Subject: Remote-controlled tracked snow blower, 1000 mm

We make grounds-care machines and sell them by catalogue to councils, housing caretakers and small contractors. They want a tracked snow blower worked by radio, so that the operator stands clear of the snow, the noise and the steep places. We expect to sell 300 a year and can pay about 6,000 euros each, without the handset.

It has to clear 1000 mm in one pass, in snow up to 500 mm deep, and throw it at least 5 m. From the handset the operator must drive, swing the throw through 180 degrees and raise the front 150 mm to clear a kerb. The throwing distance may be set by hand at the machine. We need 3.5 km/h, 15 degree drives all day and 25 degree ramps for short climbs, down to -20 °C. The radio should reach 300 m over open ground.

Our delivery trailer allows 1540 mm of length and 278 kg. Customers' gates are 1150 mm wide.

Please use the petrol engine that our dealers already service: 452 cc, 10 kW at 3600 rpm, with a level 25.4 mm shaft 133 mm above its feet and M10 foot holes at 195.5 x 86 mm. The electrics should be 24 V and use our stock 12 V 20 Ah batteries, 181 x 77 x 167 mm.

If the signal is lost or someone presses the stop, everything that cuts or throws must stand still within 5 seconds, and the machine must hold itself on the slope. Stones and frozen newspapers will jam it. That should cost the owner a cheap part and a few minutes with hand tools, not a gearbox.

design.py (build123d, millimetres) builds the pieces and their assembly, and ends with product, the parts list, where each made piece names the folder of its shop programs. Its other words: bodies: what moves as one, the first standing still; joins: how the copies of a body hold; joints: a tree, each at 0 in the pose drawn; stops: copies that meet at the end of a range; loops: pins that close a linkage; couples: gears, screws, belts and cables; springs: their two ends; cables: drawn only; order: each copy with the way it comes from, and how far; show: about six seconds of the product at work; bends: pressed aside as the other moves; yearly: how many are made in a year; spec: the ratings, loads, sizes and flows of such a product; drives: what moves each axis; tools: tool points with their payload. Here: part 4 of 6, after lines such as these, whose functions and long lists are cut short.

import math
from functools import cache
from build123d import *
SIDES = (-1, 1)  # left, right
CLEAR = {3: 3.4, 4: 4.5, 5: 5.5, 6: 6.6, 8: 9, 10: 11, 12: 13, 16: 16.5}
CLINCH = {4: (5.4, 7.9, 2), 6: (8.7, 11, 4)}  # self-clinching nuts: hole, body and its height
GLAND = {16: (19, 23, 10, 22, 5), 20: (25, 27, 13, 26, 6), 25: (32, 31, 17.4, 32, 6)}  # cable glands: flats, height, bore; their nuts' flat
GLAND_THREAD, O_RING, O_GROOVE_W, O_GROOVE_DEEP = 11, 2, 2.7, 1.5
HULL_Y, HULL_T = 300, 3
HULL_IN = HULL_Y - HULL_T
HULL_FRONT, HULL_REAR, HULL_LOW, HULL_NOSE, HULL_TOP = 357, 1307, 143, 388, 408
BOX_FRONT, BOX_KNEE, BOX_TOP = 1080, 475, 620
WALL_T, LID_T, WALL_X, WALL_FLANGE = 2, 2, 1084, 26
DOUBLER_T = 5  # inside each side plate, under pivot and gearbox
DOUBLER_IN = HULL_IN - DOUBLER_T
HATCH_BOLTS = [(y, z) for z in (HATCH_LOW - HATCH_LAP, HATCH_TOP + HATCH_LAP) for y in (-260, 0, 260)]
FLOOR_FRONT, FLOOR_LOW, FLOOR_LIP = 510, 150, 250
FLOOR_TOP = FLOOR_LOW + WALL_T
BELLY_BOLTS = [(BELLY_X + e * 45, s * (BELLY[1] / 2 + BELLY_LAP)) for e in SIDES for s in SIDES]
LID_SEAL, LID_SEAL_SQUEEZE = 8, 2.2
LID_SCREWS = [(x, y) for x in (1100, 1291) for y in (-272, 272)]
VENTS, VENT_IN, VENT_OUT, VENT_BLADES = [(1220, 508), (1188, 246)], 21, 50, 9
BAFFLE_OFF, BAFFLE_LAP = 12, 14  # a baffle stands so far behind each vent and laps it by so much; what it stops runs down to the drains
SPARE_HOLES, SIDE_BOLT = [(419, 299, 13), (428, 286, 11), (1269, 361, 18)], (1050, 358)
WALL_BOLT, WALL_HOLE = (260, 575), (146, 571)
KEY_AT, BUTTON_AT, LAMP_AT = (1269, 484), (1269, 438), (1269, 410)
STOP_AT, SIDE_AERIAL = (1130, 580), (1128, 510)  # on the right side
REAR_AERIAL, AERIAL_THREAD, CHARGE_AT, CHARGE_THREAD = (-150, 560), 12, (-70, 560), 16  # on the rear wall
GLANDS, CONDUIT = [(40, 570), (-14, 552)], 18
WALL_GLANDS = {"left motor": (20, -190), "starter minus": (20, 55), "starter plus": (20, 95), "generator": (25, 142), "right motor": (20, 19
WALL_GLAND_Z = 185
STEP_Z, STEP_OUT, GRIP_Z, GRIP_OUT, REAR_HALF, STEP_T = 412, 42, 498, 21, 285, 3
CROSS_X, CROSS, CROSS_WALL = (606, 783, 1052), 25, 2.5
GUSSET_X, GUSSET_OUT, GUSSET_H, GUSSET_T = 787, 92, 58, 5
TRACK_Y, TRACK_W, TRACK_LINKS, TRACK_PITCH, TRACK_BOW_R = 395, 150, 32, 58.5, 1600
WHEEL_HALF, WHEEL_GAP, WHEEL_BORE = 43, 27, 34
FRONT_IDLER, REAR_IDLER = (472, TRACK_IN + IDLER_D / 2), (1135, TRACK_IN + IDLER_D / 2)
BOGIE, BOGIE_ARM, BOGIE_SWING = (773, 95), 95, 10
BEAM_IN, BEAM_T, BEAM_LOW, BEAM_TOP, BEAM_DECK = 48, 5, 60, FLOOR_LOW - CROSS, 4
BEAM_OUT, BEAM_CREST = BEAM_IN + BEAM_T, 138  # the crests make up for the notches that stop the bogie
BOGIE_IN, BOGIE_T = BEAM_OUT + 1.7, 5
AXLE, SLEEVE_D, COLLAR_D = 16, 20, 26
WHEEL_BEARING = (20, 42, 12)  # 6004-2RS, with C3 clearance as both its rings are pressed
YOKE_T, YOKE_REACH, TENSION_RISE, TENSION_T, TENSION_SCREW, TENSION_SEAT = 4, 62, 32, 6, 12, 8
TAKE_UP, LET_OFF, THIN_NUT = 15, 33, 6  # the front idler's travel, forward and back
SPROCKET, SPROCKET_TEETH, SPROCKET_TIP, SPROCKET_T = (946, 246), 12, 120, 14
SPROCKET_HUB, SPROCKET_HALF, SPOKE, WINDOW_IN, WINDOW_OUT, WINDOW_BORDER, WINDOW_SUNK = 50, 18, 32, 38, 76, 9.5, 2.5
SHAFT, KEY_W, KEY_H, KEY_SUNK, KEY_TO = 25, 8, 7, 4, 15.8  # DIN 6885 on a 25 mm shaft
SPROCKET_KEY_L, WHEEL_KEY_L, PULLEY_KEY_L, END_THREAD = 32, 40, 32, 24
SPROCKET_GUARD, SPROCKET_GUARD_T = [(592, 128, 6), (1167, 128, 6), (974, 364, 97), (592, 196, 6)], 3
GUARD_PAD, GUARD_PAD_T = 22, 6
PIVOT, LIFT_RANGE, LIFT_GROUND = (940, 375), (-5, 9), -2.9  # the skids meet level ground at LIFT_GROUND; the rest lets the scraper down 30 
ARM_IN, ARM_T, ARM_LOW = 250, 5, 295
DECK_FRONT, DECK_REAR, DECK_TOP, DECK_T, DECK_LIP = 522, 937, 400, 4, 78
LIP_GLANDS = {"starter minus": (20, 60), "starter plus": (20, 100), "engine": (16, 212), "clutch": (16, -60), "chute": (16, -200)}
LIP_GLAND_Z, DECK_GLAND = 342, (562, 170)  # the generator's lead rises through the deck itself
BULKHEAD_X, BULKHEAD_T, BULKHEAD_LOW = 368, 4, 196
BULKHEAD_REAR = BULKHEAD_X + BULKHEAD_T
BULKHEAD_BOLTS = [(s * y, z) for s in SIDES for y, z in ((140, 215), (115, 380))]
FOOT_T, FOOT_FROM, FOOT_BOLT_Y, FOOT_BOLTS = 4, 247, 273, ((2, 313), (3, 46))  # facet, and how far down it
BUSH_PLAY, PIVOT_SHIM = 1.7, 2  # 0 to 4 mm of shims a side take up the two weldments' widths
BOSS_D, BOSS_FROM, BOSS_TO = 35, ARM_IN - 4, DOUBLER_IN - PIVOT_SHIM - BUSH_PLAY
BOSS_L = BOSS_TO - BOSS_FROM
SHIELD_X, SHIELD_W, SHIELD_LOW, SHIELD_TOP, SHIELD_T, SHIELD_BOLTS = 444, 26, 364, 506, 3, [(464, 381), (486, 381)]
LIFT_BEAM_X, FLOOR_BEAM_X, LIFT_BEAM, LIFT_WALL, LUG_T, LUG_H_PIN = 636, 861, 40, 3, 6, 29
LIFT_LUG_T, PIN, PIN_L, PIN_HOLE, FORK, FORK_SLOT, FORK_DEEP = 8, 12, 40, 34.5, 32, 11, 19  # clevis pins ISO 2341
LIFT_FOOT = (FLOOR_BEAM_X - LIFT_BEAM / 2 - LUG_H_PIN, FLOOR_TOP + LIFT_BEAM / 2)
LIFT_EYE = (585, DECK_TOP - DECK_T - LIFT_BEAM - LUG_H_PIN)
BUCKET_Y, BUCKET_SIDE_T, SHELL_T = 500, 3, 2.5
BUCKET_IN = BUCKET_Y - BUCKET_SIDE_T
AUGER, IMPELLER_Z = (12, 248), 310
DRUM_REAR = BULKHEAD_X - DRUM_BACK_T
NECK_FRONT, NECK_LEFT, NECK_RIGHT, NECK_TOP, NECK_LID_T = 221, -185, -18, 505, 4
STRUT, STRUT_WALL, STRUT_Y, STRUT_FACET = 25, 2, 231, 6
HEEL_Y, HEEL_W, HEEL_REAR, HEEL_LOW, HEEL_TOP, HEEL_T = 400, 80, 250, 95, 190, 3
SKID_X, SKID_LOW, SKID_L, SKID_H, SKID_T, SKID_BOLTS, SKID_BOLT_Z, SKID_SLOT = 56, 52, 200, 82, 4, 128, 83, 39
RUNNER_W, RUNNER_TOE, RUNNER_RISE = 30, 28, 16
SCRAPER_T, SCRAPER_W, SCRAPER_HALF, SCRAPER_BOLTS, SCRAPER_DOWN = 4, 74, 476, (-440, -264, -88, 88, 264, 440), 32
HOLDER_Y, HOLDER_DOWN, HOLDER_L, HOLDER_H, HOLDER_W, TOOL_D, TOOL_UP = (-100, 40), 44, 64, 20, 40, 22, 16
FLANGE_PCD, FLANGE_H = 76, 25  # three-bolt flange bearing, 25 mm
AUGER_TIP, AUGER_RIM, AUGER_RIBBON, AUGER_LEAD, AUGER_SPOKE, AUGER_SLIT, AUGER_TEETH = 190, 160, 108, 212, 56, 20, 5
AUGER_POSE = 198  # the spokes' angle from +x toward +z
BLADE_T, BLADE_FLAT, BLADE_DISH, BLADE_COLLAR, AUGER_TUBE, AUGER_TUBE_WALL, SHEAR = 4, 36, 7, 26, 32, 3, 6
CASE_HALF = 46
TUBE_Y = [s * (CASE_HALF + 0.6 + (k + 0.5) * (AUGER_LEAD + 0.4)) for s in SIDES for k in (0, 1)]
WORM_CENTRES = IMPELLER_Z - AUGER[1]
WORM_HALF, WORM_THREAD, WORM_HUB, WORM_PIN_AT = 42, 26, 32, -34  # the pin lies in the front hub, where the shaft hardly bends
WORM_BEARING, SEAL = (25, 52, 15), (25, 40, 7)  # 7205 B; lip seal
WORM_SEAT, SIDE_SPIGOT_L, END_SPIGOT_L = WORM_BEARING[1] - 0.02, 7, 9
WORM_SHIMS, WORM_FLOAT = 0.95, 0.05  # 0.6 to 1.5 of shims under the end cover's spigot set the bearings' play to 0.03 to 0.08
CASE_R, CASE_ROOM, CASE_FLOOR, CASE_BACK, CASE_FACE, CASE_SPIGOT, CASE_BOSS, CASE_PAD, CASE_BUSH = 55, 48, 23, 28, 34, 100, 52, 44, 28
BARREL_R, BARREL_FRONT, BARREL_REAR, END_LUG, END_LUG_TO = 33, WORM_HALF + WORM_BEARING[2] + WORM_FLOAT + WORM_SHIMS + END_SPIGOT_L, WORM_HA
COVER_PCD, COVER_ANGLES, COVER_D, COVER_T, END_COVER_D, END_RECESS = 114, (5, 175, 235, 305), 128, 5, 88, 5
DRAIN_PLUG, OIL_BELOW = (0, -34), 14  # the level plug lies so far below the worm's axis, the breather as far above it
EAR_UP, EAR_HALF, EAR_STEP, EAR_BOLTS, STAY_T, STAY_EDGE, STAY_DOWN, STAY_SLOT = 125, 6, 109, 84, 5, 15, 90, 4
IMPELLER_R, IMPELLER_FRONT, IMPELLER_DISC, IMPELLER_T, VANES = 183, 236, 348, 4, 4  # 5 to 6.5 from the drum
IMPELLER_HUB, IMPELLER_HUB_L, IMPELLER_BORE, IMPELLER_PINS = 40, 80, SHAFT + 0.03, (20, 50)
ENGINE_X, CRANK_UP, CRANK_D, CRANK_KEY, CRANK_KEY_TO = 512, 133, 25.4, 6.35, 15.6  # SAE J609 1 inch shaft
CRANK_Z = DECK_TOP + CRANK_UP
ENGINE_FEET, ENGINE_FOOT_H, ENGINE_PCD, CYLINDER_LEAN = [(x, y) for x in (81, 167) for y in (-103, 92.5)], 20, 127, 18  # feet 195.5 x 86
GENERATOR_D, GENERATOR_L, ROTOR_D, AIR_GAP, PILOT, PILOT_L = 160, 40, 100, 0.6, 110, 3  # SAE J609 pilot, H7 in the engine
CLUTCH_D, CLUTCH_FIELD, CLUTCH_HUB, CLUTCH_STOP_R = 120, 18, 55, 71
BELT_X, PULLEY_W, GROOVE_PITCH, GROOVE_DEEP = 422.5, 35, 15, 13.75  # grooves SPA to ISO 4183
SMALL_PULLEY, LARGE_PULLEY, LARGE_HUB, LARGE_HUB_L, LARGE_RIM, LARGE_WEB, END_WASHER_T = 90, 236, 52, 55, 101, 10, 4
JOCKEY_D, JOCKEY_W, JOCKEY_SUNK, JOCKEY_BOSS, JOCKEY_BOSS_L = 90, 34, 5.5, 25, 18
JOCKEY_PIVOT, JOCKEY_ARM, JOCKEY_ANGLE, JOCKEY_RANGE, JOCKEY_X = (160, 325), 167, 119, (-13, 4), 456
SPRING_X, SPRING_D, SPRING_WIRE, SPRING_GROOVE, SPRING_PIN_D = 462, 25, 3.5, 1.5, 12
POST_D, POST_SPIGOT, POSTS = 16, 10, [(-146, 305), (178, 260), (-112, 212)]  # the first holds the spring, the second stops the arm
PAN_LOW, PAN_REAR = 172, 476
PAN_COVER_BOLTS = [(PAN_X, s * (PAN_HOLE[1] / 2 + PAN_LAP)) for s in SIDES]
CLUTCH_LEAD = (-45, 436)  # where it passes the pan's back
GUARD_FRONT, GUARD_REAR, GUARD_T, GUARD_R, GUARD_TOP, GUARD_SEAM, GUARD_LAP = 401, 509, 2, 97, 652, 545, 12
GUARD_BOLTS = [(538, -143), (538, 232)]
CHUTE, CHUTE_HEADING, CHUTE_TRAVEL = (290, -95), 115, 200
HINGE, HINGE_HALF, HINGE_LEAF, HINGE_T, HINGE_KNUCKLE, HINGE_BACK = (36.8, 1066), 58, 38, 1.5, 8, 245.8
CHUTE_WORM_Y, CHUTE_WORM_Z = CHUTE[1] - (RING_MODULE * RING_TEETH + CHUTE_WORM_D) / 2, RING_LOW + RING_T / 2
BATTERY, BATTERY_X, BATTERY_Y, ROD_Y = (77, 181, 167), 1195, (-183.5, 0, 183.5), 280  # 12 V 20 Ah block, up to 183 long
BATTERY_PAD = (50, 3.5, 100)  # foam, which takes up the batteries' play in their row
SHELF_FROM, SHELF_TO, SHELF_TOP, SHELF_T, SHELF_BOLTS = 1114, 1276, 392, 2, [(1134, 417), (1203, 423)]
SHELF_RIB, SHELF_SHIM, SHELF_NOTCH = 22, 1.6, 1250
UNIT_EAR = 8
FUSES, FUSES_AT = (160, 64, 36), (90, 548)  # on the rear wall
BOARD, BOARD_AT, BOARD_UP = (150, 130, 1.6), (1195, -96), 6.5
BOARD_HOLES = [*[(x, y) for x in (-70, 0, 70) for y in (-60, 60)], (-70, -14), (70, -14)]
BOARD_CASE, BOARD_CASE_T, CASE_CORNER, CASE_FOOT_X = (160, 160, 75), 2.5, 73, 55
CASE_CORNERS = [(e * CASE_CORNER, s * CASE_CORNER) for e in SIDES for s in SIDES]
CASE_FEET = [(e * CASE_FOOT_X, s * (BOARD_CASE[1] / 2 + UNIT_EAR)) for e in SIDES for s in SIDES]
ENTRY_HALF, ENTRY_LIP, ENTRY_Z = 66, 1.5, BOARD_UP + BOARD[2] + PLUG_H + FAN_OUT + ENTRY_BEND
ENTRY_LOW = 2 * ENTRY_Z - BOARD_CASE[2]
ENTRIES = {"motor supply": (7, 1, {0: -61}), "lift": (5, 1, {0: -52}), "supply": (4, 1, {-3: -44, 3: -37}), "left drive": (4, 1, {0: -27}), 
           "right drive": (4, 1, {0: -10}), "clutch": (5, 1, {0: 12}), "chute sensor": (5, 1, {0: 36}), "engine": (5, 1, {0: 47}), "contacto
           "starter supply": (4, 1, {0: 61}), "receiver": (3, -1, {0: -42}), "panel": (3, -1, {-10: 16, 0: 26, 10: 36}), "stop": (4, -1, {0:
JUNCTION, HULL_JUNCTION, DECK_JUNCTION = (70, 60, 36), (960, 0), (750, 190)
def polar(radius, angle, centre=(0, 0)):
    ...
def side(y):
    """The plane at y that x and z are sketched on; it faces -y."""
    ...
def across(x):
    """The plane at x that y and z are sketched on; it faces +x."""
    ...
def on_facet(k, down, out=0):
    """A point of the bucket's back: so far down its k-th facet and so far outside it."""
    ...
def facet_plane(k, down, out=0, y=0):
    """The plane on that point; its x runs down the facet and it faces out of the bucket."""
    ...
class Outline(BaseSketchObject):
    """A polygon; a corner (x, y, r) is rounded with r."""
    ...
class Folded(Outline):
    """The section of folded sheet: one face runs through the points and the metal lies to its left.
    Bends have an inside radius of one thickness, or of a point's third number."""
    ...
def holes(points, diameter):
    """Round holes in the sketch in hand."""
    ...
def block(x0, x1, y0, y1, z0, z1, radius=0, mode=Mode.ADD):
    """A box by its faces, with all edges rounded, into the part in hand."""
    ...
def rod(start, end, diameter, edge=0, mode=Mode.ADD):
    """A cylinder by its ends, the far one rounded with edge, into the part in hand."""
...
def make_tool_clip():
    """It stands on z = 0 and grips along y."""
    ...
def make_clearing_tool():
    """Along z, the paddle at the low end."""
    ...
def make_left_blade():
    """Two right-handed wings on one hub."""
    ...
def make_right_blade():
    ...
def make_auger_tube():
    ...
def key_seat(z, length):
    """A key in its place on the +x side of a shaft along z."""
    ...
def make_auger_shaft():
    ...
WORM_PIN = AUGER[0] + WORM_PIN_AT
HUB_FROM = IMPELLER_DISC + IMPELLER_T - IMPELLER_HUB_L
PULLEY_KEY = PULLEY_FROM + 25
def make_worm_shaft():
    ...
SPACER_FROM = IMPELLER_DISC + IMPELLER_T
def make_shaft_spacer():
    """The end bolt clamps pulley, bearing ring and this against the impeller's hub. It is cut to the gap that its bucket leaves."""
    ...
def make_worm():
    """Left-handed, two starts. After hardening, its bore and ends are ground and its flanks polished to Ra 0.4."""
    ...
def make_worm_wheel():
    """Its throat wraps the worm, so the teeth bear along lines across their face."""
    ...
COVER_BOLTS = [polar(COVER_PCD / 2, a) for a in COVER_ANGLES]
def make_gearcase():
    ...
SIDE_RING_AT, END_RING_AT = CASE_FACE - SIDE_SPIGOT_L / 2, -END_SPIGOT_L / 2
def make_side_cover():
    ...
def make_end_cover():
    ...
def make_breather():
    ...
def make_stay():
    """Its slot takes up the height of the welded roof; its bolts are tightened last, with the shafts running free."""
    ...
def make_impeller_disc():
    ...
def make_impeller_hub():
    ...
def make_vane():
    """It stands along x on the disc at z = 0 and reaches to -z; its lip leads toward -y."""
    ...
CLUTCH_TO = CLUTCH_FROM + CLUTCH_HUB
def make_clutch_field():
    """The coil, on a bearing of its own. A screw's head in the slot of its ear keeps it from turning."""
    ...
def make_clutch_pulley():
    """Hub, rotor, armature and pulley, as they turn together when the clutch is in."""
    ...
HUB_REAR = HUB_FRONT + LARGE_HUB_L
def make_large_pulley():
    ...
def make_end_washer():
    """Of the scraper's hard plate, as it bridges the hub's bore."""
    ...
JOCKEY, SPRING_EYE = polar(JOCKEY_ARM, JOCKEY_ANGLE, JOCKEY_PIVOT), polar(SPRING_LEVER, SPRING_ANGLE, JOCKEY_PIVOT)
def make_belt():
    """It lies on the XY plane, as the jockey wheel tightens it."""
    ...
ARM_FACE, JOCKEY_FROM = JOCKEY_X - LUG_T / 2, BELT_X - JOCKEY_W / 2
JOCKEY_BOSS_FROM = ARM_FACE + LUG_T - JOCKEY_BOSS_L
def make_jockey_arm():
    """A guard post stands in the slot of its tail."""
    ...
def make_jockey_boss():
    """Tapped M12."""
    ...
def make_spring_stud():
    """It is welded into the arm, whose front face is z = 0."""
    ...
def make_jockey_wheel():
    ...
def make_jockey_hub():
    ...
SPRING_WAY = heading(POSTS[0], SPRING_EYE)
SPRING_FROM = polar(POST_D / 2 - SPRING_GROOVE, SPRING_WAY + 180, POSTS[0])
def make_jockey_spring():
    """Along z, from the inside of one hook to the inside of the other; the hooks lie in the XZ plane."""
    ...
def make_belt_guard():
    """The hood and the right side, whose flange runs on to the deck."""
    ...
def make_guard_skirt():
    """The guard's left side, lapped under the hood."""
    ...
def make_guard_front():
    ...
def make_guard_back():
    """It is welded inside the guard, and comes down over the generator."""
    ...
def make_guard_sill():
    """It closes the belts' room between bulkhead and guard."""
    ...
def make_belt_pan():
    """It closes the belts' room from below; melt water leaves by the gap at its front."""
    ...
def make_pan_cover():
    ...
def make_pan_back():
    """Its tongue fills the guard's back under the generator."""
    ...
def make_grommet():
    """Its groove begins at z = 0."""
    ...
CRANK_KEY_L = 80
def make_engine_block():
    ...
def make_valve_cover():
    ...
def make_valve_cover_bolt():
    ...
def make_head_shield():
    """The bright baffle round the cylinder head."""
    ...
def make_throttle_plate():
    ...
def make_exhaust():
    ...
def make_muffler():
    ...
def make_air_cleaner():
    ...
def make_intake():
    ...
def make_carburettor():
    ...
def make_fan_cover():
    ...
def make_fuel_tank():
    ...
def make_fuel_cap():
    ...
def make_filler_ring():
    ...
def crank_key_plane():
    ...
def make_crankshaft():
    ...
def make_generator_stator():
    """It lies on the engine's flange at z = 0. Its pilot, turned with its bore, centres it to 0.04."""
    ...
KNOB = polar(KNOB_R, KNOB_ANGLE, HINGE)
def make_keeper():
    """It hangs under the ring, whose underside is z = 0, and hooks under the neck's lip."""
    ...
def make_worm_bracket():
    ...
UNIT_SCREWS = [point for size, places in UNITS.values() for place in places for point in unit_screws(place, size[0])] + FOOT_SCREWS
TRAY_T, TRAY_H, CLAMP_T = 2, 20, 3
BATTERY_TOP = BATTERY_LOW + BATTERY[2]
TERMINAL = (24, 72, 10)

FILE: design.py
def make_battery():
    long, wide, high = BATTERY
    with BuildPart() as battery:
        with BuildSketch():
            RectangleRounded(long, wide, 4)
        extrude(amount=high)
        for s in SIDES:
            block(TERMINAL[0] - 6, TERMINAL[0] + 6, s * TERMINAL[1] - 6, s * TERMINAL[1] + 6, high, high + TERMINAL[2])
            rod((TERMINAL[0], s * TERMINAL[1], high + 1), (TERMINAL[0], s * TERMINAL[1], high + TERMINAL[2]), 5, mode=Mode.SUBTRACT)
    return battery.part


def make_battery_pad():
    """It sticks to a battery's end, at y = 0."""
    wide, thick, high = BATTERY_PAD
    with BuildPart() as pad:
        block(-wide / 2, wide / 2, 0, thick, (BATTERY[2] - high) / 2, (BATTERY[2] + high) / 2)
    return pad.part


def make_terminal_fuse():
    """Its lug lies on a battery's terminal, at z = 0."""
    with BuildPart() as fuse:
        block(-7, 14, -7, 7, 0, 3)
        block(12, 46, -12, 12, -4, 22, 2)
        Hole(CLEAR[5] / 2)
    return fuse.part


def make_battery_tray():
    half = BATTERY[0] / 2 + 2 * TRAY_T + 0.2
    with BuildPart() as tray:
        with BuildSketch(Plane.XZ):
            Folded([(-half, TRAY_H), (-half, 0), (half, 0), (half, TRAY_H)], TRAY_T)
        extrude(amount=ROD_Y - 5, both=True)
    return tray.part


def make_battery_clamp():
    with BuildPart() as clamp:
        with BuildSketch(Plane.XZ):
            Folded([(-16, 20), (-16, 0), (14, 0)], CLAMP_T)
        extrude(amount=ROD_Y + 8, both=True)
        with Locations(*[(0, s * ROD_Y, CLAMP_T) for s in SIDES]):
            Hole(CLEAR[6] / 2, CLAMP_T)
    return clamp.part


def make_threaded_rod():
    return shank(6, 200)


def make_shelf():
    """A channel: ribs turned down along its span, ears turned up at its ends."""
    low, top, half, relief = SHELF_TOP - SHELF_T, SHELF_BOLTS[1][1] + 12, HULL_IN - SHELF_SHIM, 3 * SHELF_T
    with BuildPart() as shelf:
        with BuildSketch(Plane.XZ):
            Folded([(SHELF_TO, SHELF_TOP - SHELF_RIB), (SHELF_TO, SHELF_TOP), (SHELF_FROM, SHELF_TOP), (SHELF_FROM, SHELF_TOP - SHELF_RIB)], SHELF_T)
        extrude(amount=half - relief, both=True)
        with BuildSketch(across(SHELF_FROM + relief)):
            Folded([(-half, top), (-half, low), (half, low), (half, top)], SHELF_T)
        extrude(amount=SHELF_TO - SHELF_FROM - 2 * relief)
        block(SHELF_NOTCH, SHELF_TO, -HULL_IN, 40 - HULL_IN, low - SHELF_RIB, top, mode=Mode.SUBTRACT)  # room for the lamp and the button
        with BuildSketch(Plane.XY.offset(low)):
            with Locations(*UNIT_SCREWS):
                Circle(CLINCH[4][0] / 2)
        extrude(amount=SHELF_T, mode=Mode.SUBTRACT)
        for x, z in SHELF_BOLTS:
            rod((x, -HULL_IN, z), (x, HULL_IN, z), CLEAR[6], mode=Mode.SUBTRACT)
    return shelf.part


@cache
def make_unit(long, wide, high, fins=0):
    """A bought electric unit on two ears."""
    with BuildPart() as unit:
        with BuildSketch():
            RectangleRounded(long, wide, 4)
        extrude(amount=high)
        chamfer(unit.edges().group_by(Axis.Z)[-1], 1.5)
        with BuildSketch():
            RectangleRounded(long + 2 * UNIT_EAR + 12, 20, 4)
            holes(unit_screws((0, 0), long), CLEAR[4])
        extrude(amount=3)
        if fins:
            with Locations((-12, 0, high)):
                with GridLocations(0, wide / (fins + 1), 1, fins):
                    Box(long - 44, 4, 16, mode=Mode.SUBTRACT)
    return unit.part


def make_relay_board():
    with BuildPart() as board:
        with BuildSketch():
            RectangleRounded(*BOARD[:2], 3)
            holes(BOARD_HOLES, 3.2)
        extrude(amount=BOARD[2])
    return board.part


def make_board_case():
    """Two of its walls are notched from above for the entry seals."""
    long, wide, high = BOARD_CASE
    with BuildPart() as case:
        with BuildSketch():
            RectangleRounded(long, wide, 7)
        extrude(amount=high)
        with BuildSketch():
            with Locations(*CASE_FEET):
                RectangleRounded(20, 2 * UNIT_EAR + 4, 4)
            holes(CASE_FEET, CLEAR[4])
        extrude(amount=3)
        with BuildSketch(Plane.XY.offset(BOARD_CASE_T)):
            Rectangle(long - 2 * BOARD_CASE_T, wide - 2 * BOARD_CASE_T)
            with Locations(*[(x + math.copysign(5, x), y + math.copysign(5, y)) for x, y in CASE_CORNERS]):
                RectangleRounded(20, 20, 5, mode=Mode.SUBTRACT)
        extrude(amount=high, mode=Mode.SUBTRACT)
        block(-ENTRY_HALF, ENTRY_HALF, -wide, wide, ENTRY_LOW, high, mode=Mode.SUBTRACT)
        with Locations(*[(x, y, high) for x, y in CASE_CORNERS]):
            Hole(2, 12)
        for x, y in BOARD_HOLES:
            rod((x, y, 0), (x, y, BOARD_UP), 7)
            rod((x, y, 1), (x, y, BOARD_UP), 3, mode=Mode.SUBTRACT)
    return case.part


def make_entry_seal(wall):
    """It slides into a wall's notch, and the lid shuts its slits: the leads are laid in from above with their plugs on. The wall's middle is y = 0."""
    half, top = BOARD_CASE_T / 2, BOARD_CASE[2]
    with BuildPart() as seal:
        block(-ENTRY_HALF, ENTRY_HALF, -half, half, ENTRY_LOW, top)
        for s in SIDES:
            block(-ENTRY_HALF - ENTRY_LIP, ENTRY_HALF + ENTRY_LIP, *sorted((s * half, s * (half + ENTRY_LIP))), ENTRY_LOW - ENTRY_LIP, top)
        with BuildSketch(Plane.XZ):
            for d, x in [(d, x) for d, side_of, places in ENTRIES.values() if side_of == wall for x in places.values()]:
                with Locations((x, ENTRY_Z)):
                    Circle(d / 2 + 0.2)  # a lip in each hole grips the jacket
                    Rectangle(0.2, top, align=(Align.CENTER, Align.MIN))
        extrude(amount=half + ENTRY_LIP, both=True, mode=Mode.SUBTRACT)
    return seal.part


def make_board_lid():
    """No lead passes it; its gasket is left undrawn"""
    with BuildPart() as lid:
        with BuildSketch():
            RectangleRounded(*BOARD_CASE[:2], 7)
            holes(CASE_CORNERS, CLEAR[4])
        extrude(amount=BOARD_CASE_T)
    return lid.part


def make_aerial():
    """A puck that lies on z = 0; its stud points to -z."""
    return turned((0, -14), (AERIAL_THREAD / 2, -14), (AERIAL_THREAD / 2, 0), (24, 0), (23, 14, 7), (0, 14))


def make_conduit_tie():
    """It binds two conduits that lie side by side along y."""
    with BuildPart() as tie:
        with BuildSketch():
            SlotCenterToCenter(CONDUIT + 2, CONDUIT + 4, 90)
            SlotCenterToCenter(CONDUIT + 2, CONDUIT + 1, 90, mode=Mode.SUBTRACT)
        extrude(amount=2.4, both=True)
        block(-4, 4, -CONDUIT - 8, -CONDUIT - 2, -3.5, 3.5, 1)
    return tie.part


@cache
def make_panel_body(thread, bezel, high, deep):
    """A panel switch or lamp: its bezel lies on z = 0, its threaded barrel points to -z."""
    return turned((0, -deep), (thread / 2, -deep), (thread / 2, 0), (bezel / 2, 0), (bezel / 2, high, 1), (thread / 2 - 3, high), (thread / 2 - 3, high - 2), (0, high - 2))


@cache
def make_panel_nut(thread, flats=None, high=4):
    with BuildPart() as nut:
        add(hexagon(flats or thread + 5, 0, high))
        Hole(thread / 2)
    return nut.part


def make_switch_key():
    with BuildPart() as key:
        rod((0, 0, 3), (0, 0, 7), 12.8)
        with BuildSketch(side(1)):
            Outline((-4, 6), (4, 6), (4, 12), (11, 16, 3), (11, 34, 8), (-11, 34, 8), (-11, 16, 3), (-4, 12))
        extrude(amount=2.2)
    return key.part


def make_button():
    with BuildPart() as button:
        add(make_panel_body(16, 20, 3, 28))
        rod((0, 0, 0), (0, 0, 6), 9, 1)
    return button.part


def make_charge_socket():
    """With its cap on."""
    with BuildPart() as socket:
        add(make_panel_body(CHARGE_THREAD, 22, 3, 22))
        rod((0, 0, 0), (0, 0, 16), 19, 2)
    return socket.part


def make_stop_mushroom():
    return turned((0, 6), (7.9, 6), (7.9, 20), (20, 20), (20, 32, 8), (0, 32))


def make_gland():
    """For corrugated conduit."""
    with BuildPart() as gland:
        add([hexagon(30, 0, 8), turned((0, -12), (12.5, -12), (12.5, 8), (14.5, 8), (14.5, 22, 2), (0, 22))])
        Hole(CONDUIT / 2 + 0.2)
    return gland.part


@cache
def make_cable_gland(size):
    """It lies on z = 0, its thread points to -z."""
    flats, high, bore = GLAND[size][:3]
    with BuildPart() as gland:
        add([hexagon(flats, 0, 6), hexagon(flats, 9, high - 7)])
        rod((0, 0, -GLAND_THREAD), (0, 0, 10), size)
        rod((0, 0, 10), (0, 0, high), flats - 1, 4)
        Hole(bore / 2)
    return gland.part


# ---------------------------------------------------------------- places

X, Y, Z = Vector(1, 0, 0), Vector(0, 1, 0), Vector(0, 0, 1)


def at(point, out=Z, x_dir=None):
    """The place whose z points out from that point."""
    return Location(Plane(origin=point, x_dir=x_dir, z_dir=out))


def xz(point, y=0):
    return Vector(point[0], y, point[1])


def yz(point, x):
    return Vector(x, point[0], point[1])


FLIP = Rot(180, 0, 0)
WHEELS = [xz(centre, s * TRACK_Y) for s in SIDES for centre in (FRONT_IDLER, REAR_IDLER, *ROLLERS)]
WHEEL_ENDS = [at(centre, Y * e) for centre in WHEELS for e in SIDES]
# Each axle's middle, facing its nut, and half its grip
AXLES = [(at(xz(centre, s * TRACK_Y), Y * s * way), half) for s in SIDES for centre, way, half in
         ((FRONT_IDLER, 1, BEAM_OUT), (REAR_IDLER, -1, BEAM_OUT), *[(centre, 1, BOGIE_IN + BOGIE_T) for centre in (*ROLLERS, BOGIE)])]
IDLER_AXLES, BOGIE_AXLES = ([axle for k, axle in enumerate(AXLES) if (k % 5 < 2) == idler] for idler in (True, False))
TENSION_WAY = xz(polar(1, TENSION_RISE))
TENSIONERS = [at(xz(FRONT_IDLER, s * TRACK_Y), TENSION_WAY, Y) for s in SIDES]
GEARMOTORS = [at(xz(SPROCKET, s * DOUBLER_IN), Y * s, xz(polar(1, MOTOR_ANGLE))) for s in SIDES]
SPROCKETS = [at(xz(SPROCKET, s * TRACK_Y), Y * s, Z) for s in SIDES]
PIVOTS = [at(xz(PIVOT), Y * s) for s in SIDES]
LIFT_WAY = (xz(LIFT_EYE) - xz(LIFT_FOOT)).normalized()
RAM_FOOT, RAM_EYE = (at(xz(point), LIFT_WAY, LIFT_WAY.cross(Y)) for point in (LIFT_FOOT, LIFT_EYE))
FORKS = [at(xz(LIFT_FOOT, -FORK / 2), -Y, -Z), at(xz(LIFT_EYE, FORK / 2), Y, -X)]
HOLDERS = [facet_plane(2, HOLDER_DOWN, y=y).location for y in HOLDER_Y]
TOOL_AT = on_facet(2, HOLDER_DOWN + 8, HOLDER_H + TOOL_UP)
AUGER_AT = at(xz(AUGER), Y, xz(polar(1, AUGER_POSE)))
CASE_AT = at(xz(AUGER), -Y, X)
END_COVER_AT = CASE_AT * at((-BARREL_FRONT, WORM_CENTRES, 0), -X, Y)
WORM_SHAFT_AT = at((0, 0, IMPELLER_Z), X, Z)
FLANGE_BEARINGS = [*[at(xz(AUGER, s * BUCKET_IN), Y * -s, -X) for s in SIDES], at((BULKHEAD_X, 0, IMPELLER_Z), X, Z)]
BEARING_RINGS = [*FLANGE_BEARINGS[:2], FLANGE_BEARINGS[2] * Rot(0, 0, 180)]
ENGINE_AT = Pos(ENGINE_X, 0, DECK_TOP)
GENERATOR_AT = at((ENGINE_X, 0, CRANK_Z), -X, Z)
JOCKEY_AT = at(yz(JOCKEY, JOCKEY_FROM), X)
POST_AT = at(yz(JOCKEY_PIVOT, BULKHEAD_REAR), X)
JOCKEY_BOSS_AT = POST_AT * Pos(0, 0, JOURNAL_FROM + BUSH_PLAY)
SPRING_AT = at(yz(SPRING_FROM, SPRING_X), yz(polar(1, SPRING_WAY), 0), yz(polar(1, SPRING_WAY + 90), 0))
CHUTE_AT = Pos(*CHUTE) * Rot(0, 0, CHUTE_HEADING)
HINGE_AT = CHUTE_AT * Pos(xz(HINGE))
KNOB_AT = CHUTE_AT * at(xz(KNOB), Y, X)
SPINDLE_AT = at((0, CHUTE_WORM_Y, CHUTE_WORM_Z), X, Y)
WIPER_AT = SPINDLE_AT * Pos(0, 0, BULKHEAD_REAR)
JUNCTIONS = [Pos(*HULL_JUNCTION, FLOOR_TOP), Pos(*DECK_JUNCTION, DECK_TOP - DECK_T) * FLIP]
KEY_PLACE, BUTTON_PLACE, LAMP_PLACE = (at(xz(point, -HULL_Y), -Y, xz(polar(1, 130))) for point in (KEY_AT, BUTTON_AT, LAMP_AT))
STOP_PLACE, CHARGE_PLACE = at(xz(STOP_AT, HULL_Y), Y), at(yz(CHARGE_AT, HULL_REAR), X)
BEHIND_PANEL = Pos(0, 0, -HULL_T) * FLIP
GLAND_PLACES = [at(yz(point, WALL_X), -X) for point in GLANDS]
# Each cable gland's thread and place, and the wall that it sits in
CABLE_GLANDS = [*[(size, at((WALL_X, y, WALL_GLAND_Z), -X), WALL_T) for size, y in WALL_GLANDS.values()],
                *[(size, at((DECK_FRONT + DECK_T, y, LIP_GLAND_Z), X), DECK_T) for size, y in LIP_GLANDS.values()], (25, Pos(*DECK_GLAND, DECK_TOP), DECK_T)]
AERIALS = [(at(yz(REAR_AERIAL, HULL_REAR), X), WALL_T), (at(xz(SIDE_AERIAL, HULL_Y), Y), HULL_T)]
BLANKS = [*[(at(xz(SIDE_BOLT, s * HULL_Y), Y * s), HULL_T) for s in SIDES], (at(yz(WALL_BOLT, WALL_X), -X), WALL_T)]
FUSES_PLACE = at(yz(FUSES_AT, HULL_REAR - WALL_T), -X, Y)
CONDUIT_TIE = Vector(962, 36, 440)
FUSE_AT = Pos(BATTERY_X + TERMINAL[0], BATTERY_Y[2] + TERMINAL[1], BATTERY_TOP + TERMINAL[2])
BOARD_LOW, BOARD_LID = SHELF_TOP + BOARD_UP, SHELF_TOP + BOARD_CASE[2]

if __name__ == "__main__":
    cross_tube, beam_side, beam_top, tension_plate, bogie_boss, gusset = make_cross_tube(), make_beam_side(), make_beam_top(), make_tension_plate(), make_bogie_boss(), make_gusset()
    idler, roller, idler_sleeve, roller_sleeve, yoke = make_idler(), make_roller(), make_idler_sleeve(), make_roller_sleeve(), make_yoke()
    bogie_plate, bogie_sleeve, sprocket, track = make_bogie_plate(), make_bogie_sleeve(), make_sprocket(), make_track()
    gearbox, travel_motor, travel_shaft = make_travel_gearbox(), make_travel_motor(), make_travel_shaft()
    arm, foot, pivot_boss, pivot_sleeve = make_arm(), make_foot(), make_pivot_boss(), make_pivot_sleeve()
    bucket_side, strut, heel, skid, runner, holder, clip = make_bucket_side(), make_strut(), make_heel(), make_skid(), make_runner(), make_tool_holder(), make_tool_clip()
    left_blade, right_blade, auger_tube, vane, seal = make_left_blade(), make_right_blade(), make_auger_tube(), make_vane(), make_lip_seal()
    flange_bearing, flange_ring, belt, end_washer, keeper = make_flange_bearing(), make_flange_bearing_ring(), make_belt(), make_end_washer(), make_keeper()
    battery, threaded_rod, gland, doubler, guard_post = make_battery(), make_threaded_rod(), make_gland(), make_doubler(), make_guard_post()
    clevis_pin, r_clip, stop_pin, lid_seal, aerial = make_clevis_pin(), make_r_clip(), make_stop_pin(), make_lid_seal(), make_aerial()
    vent_baffle, lid_baffle = make_vent_baffle(), make_lid_baffle()
    washer_16, bush_20 = make_ring(17, 30, 3), make_bush(20, 23, 16.5, 30, 1.5)
    assembly = Compound(children=[
        Location() * make_floor(),  # Hull floor-1
        *[Pos(x, y, FLOOR_TOP) * make_clinch_nut(6) for x, y in BELLY_BOLTS],  # Belly nut
        Location() * make_belly_cover(),  # Belly cover-1
        *[Pos(x, y, FLOOR_LOW - WALL_T) * FLIP * make_flange_bolt(6, 12) for x, y in BELLY_BOLTS],  # Belly bolt
        Location() * make_left_side(),  # Left side plate-1
        Location() * make_right_side(),  # Right side plate-1
        *[Pos(xz(VENTS[1], s * HULL_IN)) * Rot(0, 0, 90 + 90 * s) * vent_baffle for s in SIDES],  # Vent baffle
        *[Pos(0, s * (HULL_IN - DOUBLER_T / 2)) * doubler for s in SIDES],  # Doubler
        Pos(FLOOR_BEAM_X, 0, LIFT_FOOT[1]) * make_floor_beam(),  # Floor beam-1
        Location() * make_box_wall(),  # Box wall-1
        Location() * make_rear_wall(),  # Rear wall-1
        *[at(yz(point, HULL_REAR - WALL_T), -X) * make_clinch_nut(6) for point in HATCH_BOLTS],  # Hatch nut
        Location() * make_hatch(),  # Battery hatch-1
        *[at(yz(point, HULL_REAR + WALL_T), X) * make_flange_bolt(6, 12) for point in HATCH_BOLTS],  # Hatch bolt
        Pos(HULL_REAR, 0, STEP_Z) * make_rear_step(),  # Rear step-1
        Pos(HULL_REAR, 0, GRIP_Z) * make_rear_grip(),  # Rear grip-1
        Pos(BATTERY_X, 0, FLOOR_TOP) * make_battery_tray(),  # Battery tray-1
        *[Pos(x, 0, FLOOR_LOW - CROSS / 2) * cross_tube for x in CROSS_X],  # Cross tube
        *[Pos(GUSSET_X, s * HULL_Y, FLOOR_LOW) * Rot(0, 0, 90 - 90 * s) * gusset for s in SIDES],  # Gusset
        *[Pos(0, s * TRACK_Y + e * (BEAM_IN + BEAM_T / 2)) * beam_side for s in SIDES for e in SIDES],  # Beam side
        *[Pos(0, s * TRACK_Y, BEAM_TOP - BEAM_DECK) * beam_top for s in SIDES],  # Beam top
        *[place * Pos(0, 0, TENSION_FROM) * tension_plate for place in TENSIONERS],  # Tension plate
        *[at(xz(BOGIE, s * TRACK_Y - BEAM_OUT), Y) * bogie_boss for s in SIDES],  # Bogie boss
        at((LIFT_FOOT[0] + LUG_H_PIN, 0, LIFT_FOOT[1]), -X, Z) * make_lift_lug(),  # Lift lug-1
        Location() * make_float_lug(),  # Float lug-1

        facet_plane(1, STAY_DOWN, -SHELL_T, LUG_T / 2 - EAR_HALF).location * FLIP * make_lug(),  # Lug-1
        Location() * make_lid(),  # Lid-1
        *[Pos(0, s * (HULL_IN - BAFFLE_OFF - HULL_T / 2)) * lid_baffle for s in SIDES],  # Lid baffle
        *[Pos(0, s * (HULL_IN + LID_SEAL_SQUEEZE - LID_SEAL / 2)) * lid_seal for s in SIDES],  # Lid seal
        *[Pos(x, y, BOX_TOP) * make_ring(8.4, 16, 1.6) for x, y in LID_SCREWS],  # Lid washer
        *[Pos(x, y, BOX_TOP + 1.6) * make_spring_washer(8.1, 14.8, 2) for x, y in LID_SCREWS],  # Lid spring washer
        *[Pos(x, y, BOX_TOP + 3.6) * make_cap_screw(8, 16) for x, y in LID_SCREWS],  # Lid screw
        *[Pos(x, y, TOP_FLANGE - WALL_T) * FLIP * make_nut(8) for x, y in LID_SCREWS],  # Lid nut
        *[place * make_flange_bolt(6, 12) for place, _ in BLANKS],  # Blanking bolt
        *[place * Pos(0, 0, -wall) * FLIP * make_flange_nut(6) for place, wall in BLANKS],  # Blanking nut

        *[at(centre, Y) * idler for centre in WHEELS[0::4]],  # Front idler
        *[at(centre, Y) * idler for centre in WHEELS[1::4]],  # Rear idler
        *[at(centre, Y) * roller for k, centre in enumerate(WHEELS) if k % 4 > 1],  # Roller
        *[end * Pos(0, 0, WHEEL_HALF - WHEEL_BEARING[2]) * make_outer_ring(*WHEEL_BEARING) for end in WHEEL_ENDS],  # Wheel bearing outer
        *[end * Pos(0, 0, WHEEL_HALF - WHEEL_BEARING[2]) * make_inner_ring(*WHEEL_BEARING) for end in WHEEL_ENDS],  # Wheel bearing inner
        *[end * idler_sleeve for k, end in enumerate(WHEEL_ENDS) if k % 8 < 4],  # Idler sleeve
        *[end * roller_sleeve for k, end in enumerate(WHEEL_ENDS) if k % 8 > 3],  # Roller sleeve
        *[Pos(xz(BOGIE, s * TRACK_Y + e * (BOGIE_IN + BOGIE_T / 2))) * bogie_plate for s in SIDES for e in SIDES],  # Bogie plate
        *[at(xz(BOGIE, s * TRACK_Y + e * BEAM_OUT), Y * e) * bush_20 for s in SIDES for e in SIDES],  # Bogie bush
        *[at(xz(BOGIE, s * TRACK_Y - BOGIE_IN), Y) * bogie_sleeve for s in SIDES],  # Bogie sleeve
        *[axle * FLIP * Pos(0, 0, half) * make_hex_bolt(AXLE, 140) for axle, half in IDLER_AXLES],  # Idler bolt
        *[axle * FLIP * Pos(0, 0, half) * make_hex_bolt(AXLE, 150) for axle, half in BOGIE_AXLES],  # Bogie bolt
        *[axle * Pos(0, 0, half) * washer_16 for axle, half in AXLES],  # Axle washer
        *[axle * Pos(0, 0, half + 3) * make_nut(AXLE, True) for axle, half in AXLES],  # Axle nut
        *[Pos(xz(FRONT_IDLER, s * TRACK_Y)) * Rot(0, -TENSION_RISE, 0) * yoke for s in SIDES],  # Tension yoke
        *[place * Pos(0, 0, YOKE_REACH - YOKE_T) * FLIP * make_hex_bolt(TENSION_SCREW, 90) for place in TENSIONERS],  # Tension screw
        *[place * Pos(0, 0, z) * make_nut(TENSION_SCREW, thin=THIN_NUT) for place in TENSIONERS
          for z in (YOKE_REACH, TENSION_FROM - TENSION_SEAT - 2 * THIN_NUT, TENSION_FROM - TENSION_SEAT - THIN_NUT)],  # Tension nut
        *[place * Pos(0, 0, TENSION_FROM) * FLIP * make_ball_seat() for place in TENSIONERS],  # Tension washer
        *[place * gearbox for place in GEARMOTORS],  # Travel gearbox
        *[place * travel_motor for place in GEARMOTORS],  # Travel motor
        *[place * Pos(0, 0, -SPROCKET_HALF - GEARBOX_REACH) * travel_shaft for place in SPROCKETS],  # Travel shaft
        *[at(xz(point, s * HULL_Y), Y * s) * make_flange_bolt(8, 20) for s in SIDES for point in GEARBOX_BOLTS],  # Gearbox bolt
        *[place * at((SHAFT / 2 - KEY_SUNK, 0, 0), X, Z) * make_key(KEY_W, KEY_H, SPROCKET_KEY_L) for place in SPROCKETS],  # Sprocket key
        *[place * sprocket for place in SPROCKETS],  # Sprocket
        *[place * Pos(0, 0, SPROCKET_HALF) * make_ring(17, 50, 3) for place in SPROCKETS],  # Sprocket washer
        *[place * Pos(0, 0, SPROCKET_HALF + 3) * make_nut(AXLE, True) for place in SPROCKETS],  # Sprocket nut
        *[side(s * TRACK_Y).location * track for s in SIDES],  # Rubber track
        *[at(xz(point, s * (GUARD_SEAT - GUARD_PAD_T)), Y * s, X) * make_guard_pad() for s in SIDES for point in TUBE_ENDS],  # Guard pad
        *[Pos(0, s * (GUARD_SEAT + SPROCKET_GUARD_T / 2)) * make_sprocket_guard() for s in SIDES],  # Sprocket guard
        *[at(xz(point, s * (GUARD_SEAT + SPROCKET_GUARD_T)), Y * s) * make_flange_bolt(6, 12) for s in SIDES for point in TUBE_ENDS],  # Sprocket guard bolt

        *[Pos(0, s * (ARM_IN + ARM_T / 2)) * arm for s in SIDES],  # Arm
        *[Pos(0, s * FOOT_BOLT_Y) * foot for s in SIDES],  # Arm foot
        Location() * make_deck(),  # Deck-1
        Location() * make_bulkhead(),  # Bulkhead-1
        Pos(LIFT_BEAM_X, 0, DECK_TOP - DECK_T - LIFT_BEAM / 2) * make_lift_beam(),  # Lift beam-1
        POST_AT * make_jockey_post(),  # Jockey post-1
        *[at(yz(point, BULKHEAD_REAR), X) * guard_post for point in POSTS],  # Guard post
        Location() * make_guard_sill(),  # Guard sill-1
        Location() * make_motor_shield(),  # Motor shield-1
        *[at(xz(point, SHIELD_T - ARM_IN), Y) * make_flange_bolt(6, 16) for point in SHIELD_BOLTS],  # Shield bolt
        *[at(xz(point, -ARM_IN - ARM_T), -Y) * make_flange_nut(6) for point in SHIELD_BOLTS],  # Shield nut
        *[place * Pos(0, 0, BOSS_FROM) * pivot_boss for place in PIVOTS],  # Pivot boss
        *[place * end * bush_20 for place in PIVOTS for end in (Pos(0, 0, BOSS_FROM) * FLIP, Pos(0, 0, BOSS_TO))],  # Pivot bush
        *[place * Pos(0, 0, BOSS_FROM - BUSH_PLAY) * pivot_sleeve for place in PIVOTS],  # Pivot sleeve
        *[place * Pos(0, 0, DOUBLER_IN - PIVOT_SHIM) * make_ring(17, 30, PIVOT_SHIM) for place in PIVOTS],  # Pivot shims
        *[place * Pos(0, 0, y) * washer_16 for y in (BOSS_FROM - BUSH_PLAY - 3, HULL_Y) for place in PIVOTS],  # Pivot washer
        *[place * Pos(0, 0, BOSS_FROM - BUSH_PLAY - 3) * FLIP * make_hex_bolt(AXLE, 80) for place in PIVOTS],  # Pivot bolt
        *[place * Pos(0, 0, HULL_Y + 3) * make_nut(AXLE, True, low=True) for place in PIVOTS],  # Pivot nut
        RAM_FOOT * make_ram(),  # Lift actuator-1
        RAM_EYE * make_ram_rod(),  # Lift rod-1
        *[place * clevis_pin for place in FORKS],  # Clevis pin
        *[place * Pos(0, 0, -PIN_HOLE) * r_clip for place in FORKS],  # R-clip

        Location() * make_bucket_shell(),  # Bucket shell-1
        *[Pos(0, s * (BUCKET_IN + BUCKET_SIDE_T / 2)) * bucket_side for s in SIDES],  # Bucket side
        Location() * make_drum(),  # Drum-1
        Location() * make_drum_back(),  # Drum back-1
        Location() * make_neck(),  # Neck-1
        Location() * make_neck_liner(),  # Neck liner-1
        Location() * make_neck_lid(),  # Neck lid-1
        *[Pos(x, y, NECK_TOP) * stop_pin for x, y in STOP_PINS],  # Stop pin
        Pos(*CHUTE) * make_neck_ring(),  # Neck ring-1
        Location() * make_worm_bracket(),  # Worm bracket-1
        *[Pos(xz(STRUT_START, s * STRUT_Y)) * Rot(0, -STRUT_SLOPE, 0) * strut for s in SIDES],  # Strut
        *[Pos(0, s * HEEL_Y) * heel for s in SIDES],  # Heel
        *[place * holder for place in HOLDERS],  # Tool holder
        *[place * Pos(8, 0, HOLDER_H - SHELL_T) * FLIP * make_clinch_nut(4) for place in HOLDERS],  # Clip nut
        *[place * Pos(8, 0, HOLDER_H) * clip for place in HOLDERS],  # Tool clip
        *[place * Pos(8, 0, HOLDER_H + 0.8) * make_cap_screw(4, 6) for place in HOLDERS],  # Clip screw
        at(xz(TOOL_AT), Y, xz(polar(1, -50))) * make_clearing_tool(),  # Clearing tool-1
        *[Pos(SKID_X, s * (BUCKET_Y + SKID_T / 2), SKID_LOW) * skid for s in SIDES],  # Skid
        *[Pos(SKID_X, s * (BUCKET_Y + 2 * SKID_T - RUNNER_W / 2), SKID_LOW) * runner for s in SIDES],  # Runner
        *[at((x, s * BUCKET_IN, SKID_BOLT_Z), Y * -s) * make_flange_bolt(8, 16) for s in SIDES for x in SKID_BOLT_X],  # Skid bolt
        *[at((x, s * (BUCKET_Y + SKID_T), SKID_BOLT_Z), Y * s) * make_flange_nut(8) for s in SIDES for x in SKID_BOLT_X],  # Skid nut
        facet_plane(7, SCRAPER_DOWN).location * make_scraper(),  # Scraper-1
        *[facet_plane(7, SCRAPER_DOWN, -SHELL_T, y).location * FLIP * make_flange_bolt(6, 16) for y in SCRAPER_BOLTS],  # Scraper bolt
        *[facet_plane(7, SCRAPER_DOWN, SCRAPER_T, y).location * make_flange_nut(6) for y in SCRAPER_BOLTS],  # Scraper nut
        *[facet_plane(*bolt, -SHELL_T, s * FOOT_BOLT_Y).location * FLIP * make_flange_bolt(10, 20) for s in SIDES for bolt in FOOT_BOLTS],  # Foot bolt
        *[facet_plane(*bolt, FOOT_T, s * FOOT_BOLT_Y).location * make_flange_nut(10) for s in SIDES for bolt in FOOT_BOLTS],  # Foot nut
        *[at(yz(point, DRUM_REAR), -X) * make_flange_bolt(8, 20) for point in BULKHEAD_BOLTS],  # Bulkhead bolt
        *[at(yz(point, BULKHEAD_REAR), X) * make_flange_nut(8) for point in BULKHEAD_BOLTS],  # Bulkhead nut
        *[place * flange_bearing for place in FLANGE_BEARINGS],  # Flange bearing
        *[place * flange_ring for place in BEARING_RINGS],  # Flange bearing ring
        *[place * at((SHAFT / 2 + 6, 0, FLANGE_H - 4.2), X) * make_set_screw(6, 6) for place in BEARING_RINGS],  # Bearing set screw
        *[at(xz(point, s * BUCKET_Y), Y * s) * make_flange_bolt(8, 16) for s in SIDES for point in FLANGE_BOLTS],  # Bearing bolt
        *[at(yz(point, DRUM_REAR), -X) * make_flange_bolt(8, 16) for point in REAR_FLANGE_BOLTS],  # Bearing bolt

        CASE_AT * make_gearcase(),  # Gearcase-1
        CASE_AT * make_side_cover(),  # Side cover-1
        CASE_AT * Pos(0, 0, SIDE_RING_AT) * make_o_ring(CASE_SPIGOT - 2 * O_GROOVE_DEEP),  # Side cover O-ring-1
        END_COVER_AT * make_end_cover(),  # End cover-1
        END_COVER_AT * Pos(0, 0, -END_SPIGOT_L - WORM_SHIMS) * make_ring(42, WORM_BEARING[1] - 0.2, WORM_SHIMS),  # Worm shims-1
        END_COVER_AT * Pos(0, 0, END_RING_AT) * make_o_ring(WORM_BEARING[1] - 2 * O_GROOVE_DEEP),  # End cover O-ring-1
        *[CASE_AT * Pos(x, y, CASE_FACE + COVER_T) * make_flange_bolt(6, 16) for x, y in COVER_BOLTS],  # Cover bolt
        *[CASE_AT * at((-BARREL_FRONT - COVER_T, WORM_CENTRES + s * END_LUG, 0), -X) * make_flange_bolt(6, 16) for s in SIDES],  # Cover bolt
        END_COVER_AT * Pos(-OIL_BELOW, 0, COVER_T) * make_ring(8.2, 11.9, 1),  # Plug ring-1
        CASE_AT * Pos(*DRAIN_PLUG, CASE_FACE + COVER_T) * make_ring(8.2, 11.9, 1),  # Plug ring-2
        END_COVER_AT * Pos(-OIL_BELOW, 0, COVER_T + 1) * make_cap_screw(8, 12),  # Level plug-1
        CASE_AT * Pos(*DRAIN_PLUG, CASE_FACE + COVER_T + 1) * make_cap_screw(8, 12),  # Drain plug-1
        END_COVER_AT * Pos(OIL_BELOW, 0, COVER_T) * make_breather(),  # Breather-1
        *[CASE_AT * at((0, 0, s * CASE_FLOOR), Z * -s) * make_bush(SHAFT, CASE_BUSH, 16.5, 35, 1.5) for s in SIDES],  # Gearcase bush
        *[CASE_AT * at((0, 0, s * CASE_HALF), Z * -s) * seal for s in SIDES],  # Shaft seal
        CASE_AT * at((BARREL_REAR, WORM_CENTRES, 0), -X) * seal,  # Shaft seal-3
        *[CASE_AT * at((s * WORM_HALF, WORM_CENTRES, 0), X * s) * make_outer_ring(*WORM_BEARING) for s in SIDES],  # Worm bearing outer
        *[CASE_AT * at((s * WORM_HALF, WORM_CENTRES, 0), X * s) * make_inner_ring(*WORM_BEARING) for s in SIDES],  # Worm bearing inner
        Pos(0, -EAR_HALF) * make_stay(),  # Stay-1
        *[at(xz(point, -EAR_HALF - STAY_T), -Y) * make_flange_bolt(10, 30) for point in STAY_FEET],  # Stay bolt
        at(xz(STAY_TOP, -EAR_HALF - STAY_T), -Y) * make_flange_bolt(10, 25),  # Stay top bolt-1
        at(xz(STAY_TOP, LUG_T - EAR_HALF), Y) * make_flange_nut(10),  # Stay nut-1
        *[at(xz(point, EAR_HALF), Y) * make_flange_nut(10) for point in STAY_FEET],  # Stay nut
        WORM_SHAFT_AT * make_worm_shaft(),  # Impeller shaft-1
        WORM_SHAFT_AT * Pos(0, 0, AUGER[0]) * make_worm(),  # Worm-1
        WORM_SHAFT_AT * at((WORM_HUB / 2 - 1, 0, WORM_PIN), X) * make_spring_pin(5, 30),  # Worm pin-1
        WORM_SHAFT_AT * Pos(0, 0, HUB_FROM) * make_impeller_hub(),  # Impeller hub-1
        WORM_SHAFT_AT * Pos(0, 0, IMPELLER_DISC) * Rot(0, 0, 180 / VANES) * make_impeller_disc(),  # Impeller disc-1
        *[WORM_SHAFT_AT * Pos(0, 0, IMPELLER_DISC) * Rot(0, 0, 360 * (k + 0.5) / VANES) * vane for k in range(VANES)],  # Impeller vane
        *[WORM_SHAFT_AT * at((IMPELLER_HUB / 2, 0, HUB_FROM + z), X) * make_spring_pin(6, 40) for z in IMPELLER_PINS],  # Impeller pin
        WORM_SHAFT_AT * Pos(0, 0, SPACER_FROM) * make_shaft_spacer(),  # Shaft spacer-1
        AUGER_AT * make_auger_shaft(),  # Auger shaft-1
        *[AUGER_AT * Rot(0, 0, a) * key_seat(0, WHEEL_KEY_L) for a in (0, 180)],  # Wheel key
        AUGER_AT * make_worm_wheel(),  # Worm wheel-1
        *[AUGER_AT * Pos(0, 0, y) * auger_tube for y in TUBE_Y],  # Auger tube
        *[AUGER_AT * Pos(0, 0, y + s * AUGER_LEAD / 4) * left_blade for y in TUBE_Y[:2] for s in SIDES],  # Left auger blade
        *[AUGER_AT * Pos(0, 0, y + s * AUGER_LEAD / 4) * right_blade for y in TUBE_Y[2:] for s in SIDES],  # Right auger blade
        *[AUGER_AT * at((AUGER_TUBE / 2, 0, y), X) * make_hex_bolt(SHEAR, 40) for y in TUBE_Y],  # Shear bolt
        *[AUGER_AT * at((-AUGER_TUBE / 2, 0, y), -X) * make_nut(SHEAR, True) for y in TUBE_Y],  # Shear nut

        WORM_SHAFT_AT * key_seat(PULLEY_KEY, PULLEY_KEY_L),  # Pulley key-1
        WORM_SHAFT_AT * Pos(0, 0, BELT_X) * make_large_pulley(),  # Large pulley-1
        GENERATOR_AT * make_clutch_field(),  # Clutch field-1
        GENERATOR_AT * make_clutch_pulley(),  # Clutch pulley-1
        GENERATOR_AT * Pos(0, -CLUTCH_STOP_R, GENERATOR_L) * make_cap_screw(8, 12),  # Clutch stop screw-1
        WORM_SHAFT_AT * Pos(0, 0, BELT_X + HUB_REAR) * end_washer,  # End washer-1
        GENERATOR_AT * Pos(0, 0, CLUTCH_TO) * end_washer,  # End washer-2
        POST_AT * Pos(0, 0, JOURNAL_TO) * end_washer,  # End washer-3
        WORM_SHAFT_AT * Pos(0, 0, BELT_X + HUB_REAR + END_WASHER_T) * make_flange_bolt(10, 25),  # End bolt-1
        GENERATOR_AT * Pos(0, 0, CLUTCH_TO + END_WASHER_T) * make_flange_bolt(10, 25),  # End bolt-2
        POST_AT * Pos(0, 0, JOURNAL_TO + END_WASHER_T) * make_flange_bolt(10, 25),  # End bolt-3
        *[across(BELT_X + s * GROOVE_PITCH / 2).location * belt for s in SIDES],  # V-belt
        Pos(JOCKEY_X, 0) * make_jockey_arm(),  # Jockey arm-1
        JOCKEY_BOSS_AT * pivot_boss,  # Pivot boss-3
        *[JOCKEY_BOSS_AT * end * bush_20 for end in (FLIP, Pos(0, 0, BOSS_L))],  # Jockey bush
        at(yz(JOCKEY, JOCKEY_BOSS_FROM), X) * make_jockey_boss(),  # Jockey boss-1
        at(yz(SPRING_EYE, ARM_FACE), X) * make_spring_stud(),  # Spring stud-1
        SPRING_AT * make_jockey_spring(),  # Jockey spring-1
        JOCKEY_AT * make_jockey_wheel(),  # Jockey wheel-1
        JOCKEY_AT * make_jockey_hub(),  # Jockey hub-1
        JOCKEY_AT * Pos(0, 0, JOCKEY_SUNK) * FLIP * make_hex_bolt(12, 45),  # Jockey bolt-1
        Location() * make_belt_guard(),  # Belt guard-1
        Location() * make_guard_skirt(),  # Guard skirt-1
        Location() * make_guard_front(),  # Guard front-1
        Location() * make_guard_back(),  # Guard back-1
        Location() * make_belt_pan(),  # Belt pan-1
        Location() * make_pan_back(),  # Pan back-1
        *[Pos(x, y, PAN_LOW + GUARD_T) * make_clinch_nut(6) for x, y in PAN_COVER_BOLTS],  # Pan cover nut
        Location() * make_pan_cover(),  # Pan cover-1
        *[Pos(x, y, PAN_LOW - GUARD_T) * FLIP * make_flange_bolt(6, 12) for x, y in PAN_COVER_BOLTS],  # Pan cover bolt
        at(yz(CLUTCH_LEAD, PAN_REAR), X) * make_grommet(),  # Grommet-1
        *[at(yz(point, PAN_REAR + GUARD_T), X) * make_flange_bolt(6, 12) for point in POSTS],  # Pan bolt
        *[Pos(x, y, DECK_TOP - DECK_T) * FLIP * make_clinch_nut(6) for x, y in GUARD_BOLTS],  # Guard nut
        *[Pos(x, y, DECK_TOP + GUARD_T) * make_flange_bolt(6, 12) for x, y in GUARD_BOLTS],  # Guard bolt
        ENGINE_AT * make_engine_block(),  # Engine-1
        ENGINE_AT * make_valve_cover(),  # Valve cover-1
        ENGINE_AT * make_valve_cover_bolt(),  # Valve cover boss-1
        ENGINE_AT * make_head_shield(),  # Head shield-1
        ENGINE_AT * make_throttle_plate(),  # Throttle plate-1
        ENGINE_AT * make_exhaust(),  # Exhaust pipe-1
        ENGINE_AT * make_muffler(),  # Muffler-1
        ENGINE_AT * make_air_cleaner(),  # Air cleaner-1
        ENGINE_AT * make_intake(),  # Intake-1
        ENGINE_AT * make_carburettor(),  # Carburettor-1
        ENGINE_AT * make_fan_cover(),  # Recoil starter-1
        ENGINE_AT * make_fuel_tank(),  # Fuel tank-1
        ENGINE_AT * make_filler_ring(),  # Filler ring-1
        ENGINE_AT * make_fuel_cap(),  # Fuel cap-1
        ENGINE_AT * make_crankshaft(),  # Crankshaft-1
        ENGINE_AT * crank_key_plane().location * make_key(CRANK_KEY, CRANK_KEY, CRANK_KEY_L),  # Crank key-1
        *[ENGINE_AT * Pos(x, y, -DECK_T) * FLIP * make_hex_bolt(10, 40) for x, y in ENGINE_FEET],  # Engine bolt
        *[ENGINE_AT * Pos(x, y, ENGINE_FOOT_H) * make_flange_nut(10) for x, y in ENGINE_FEET],  # Engine nut
        GENERATOR_AT * make_generator_stator(),  # Generator stator-1
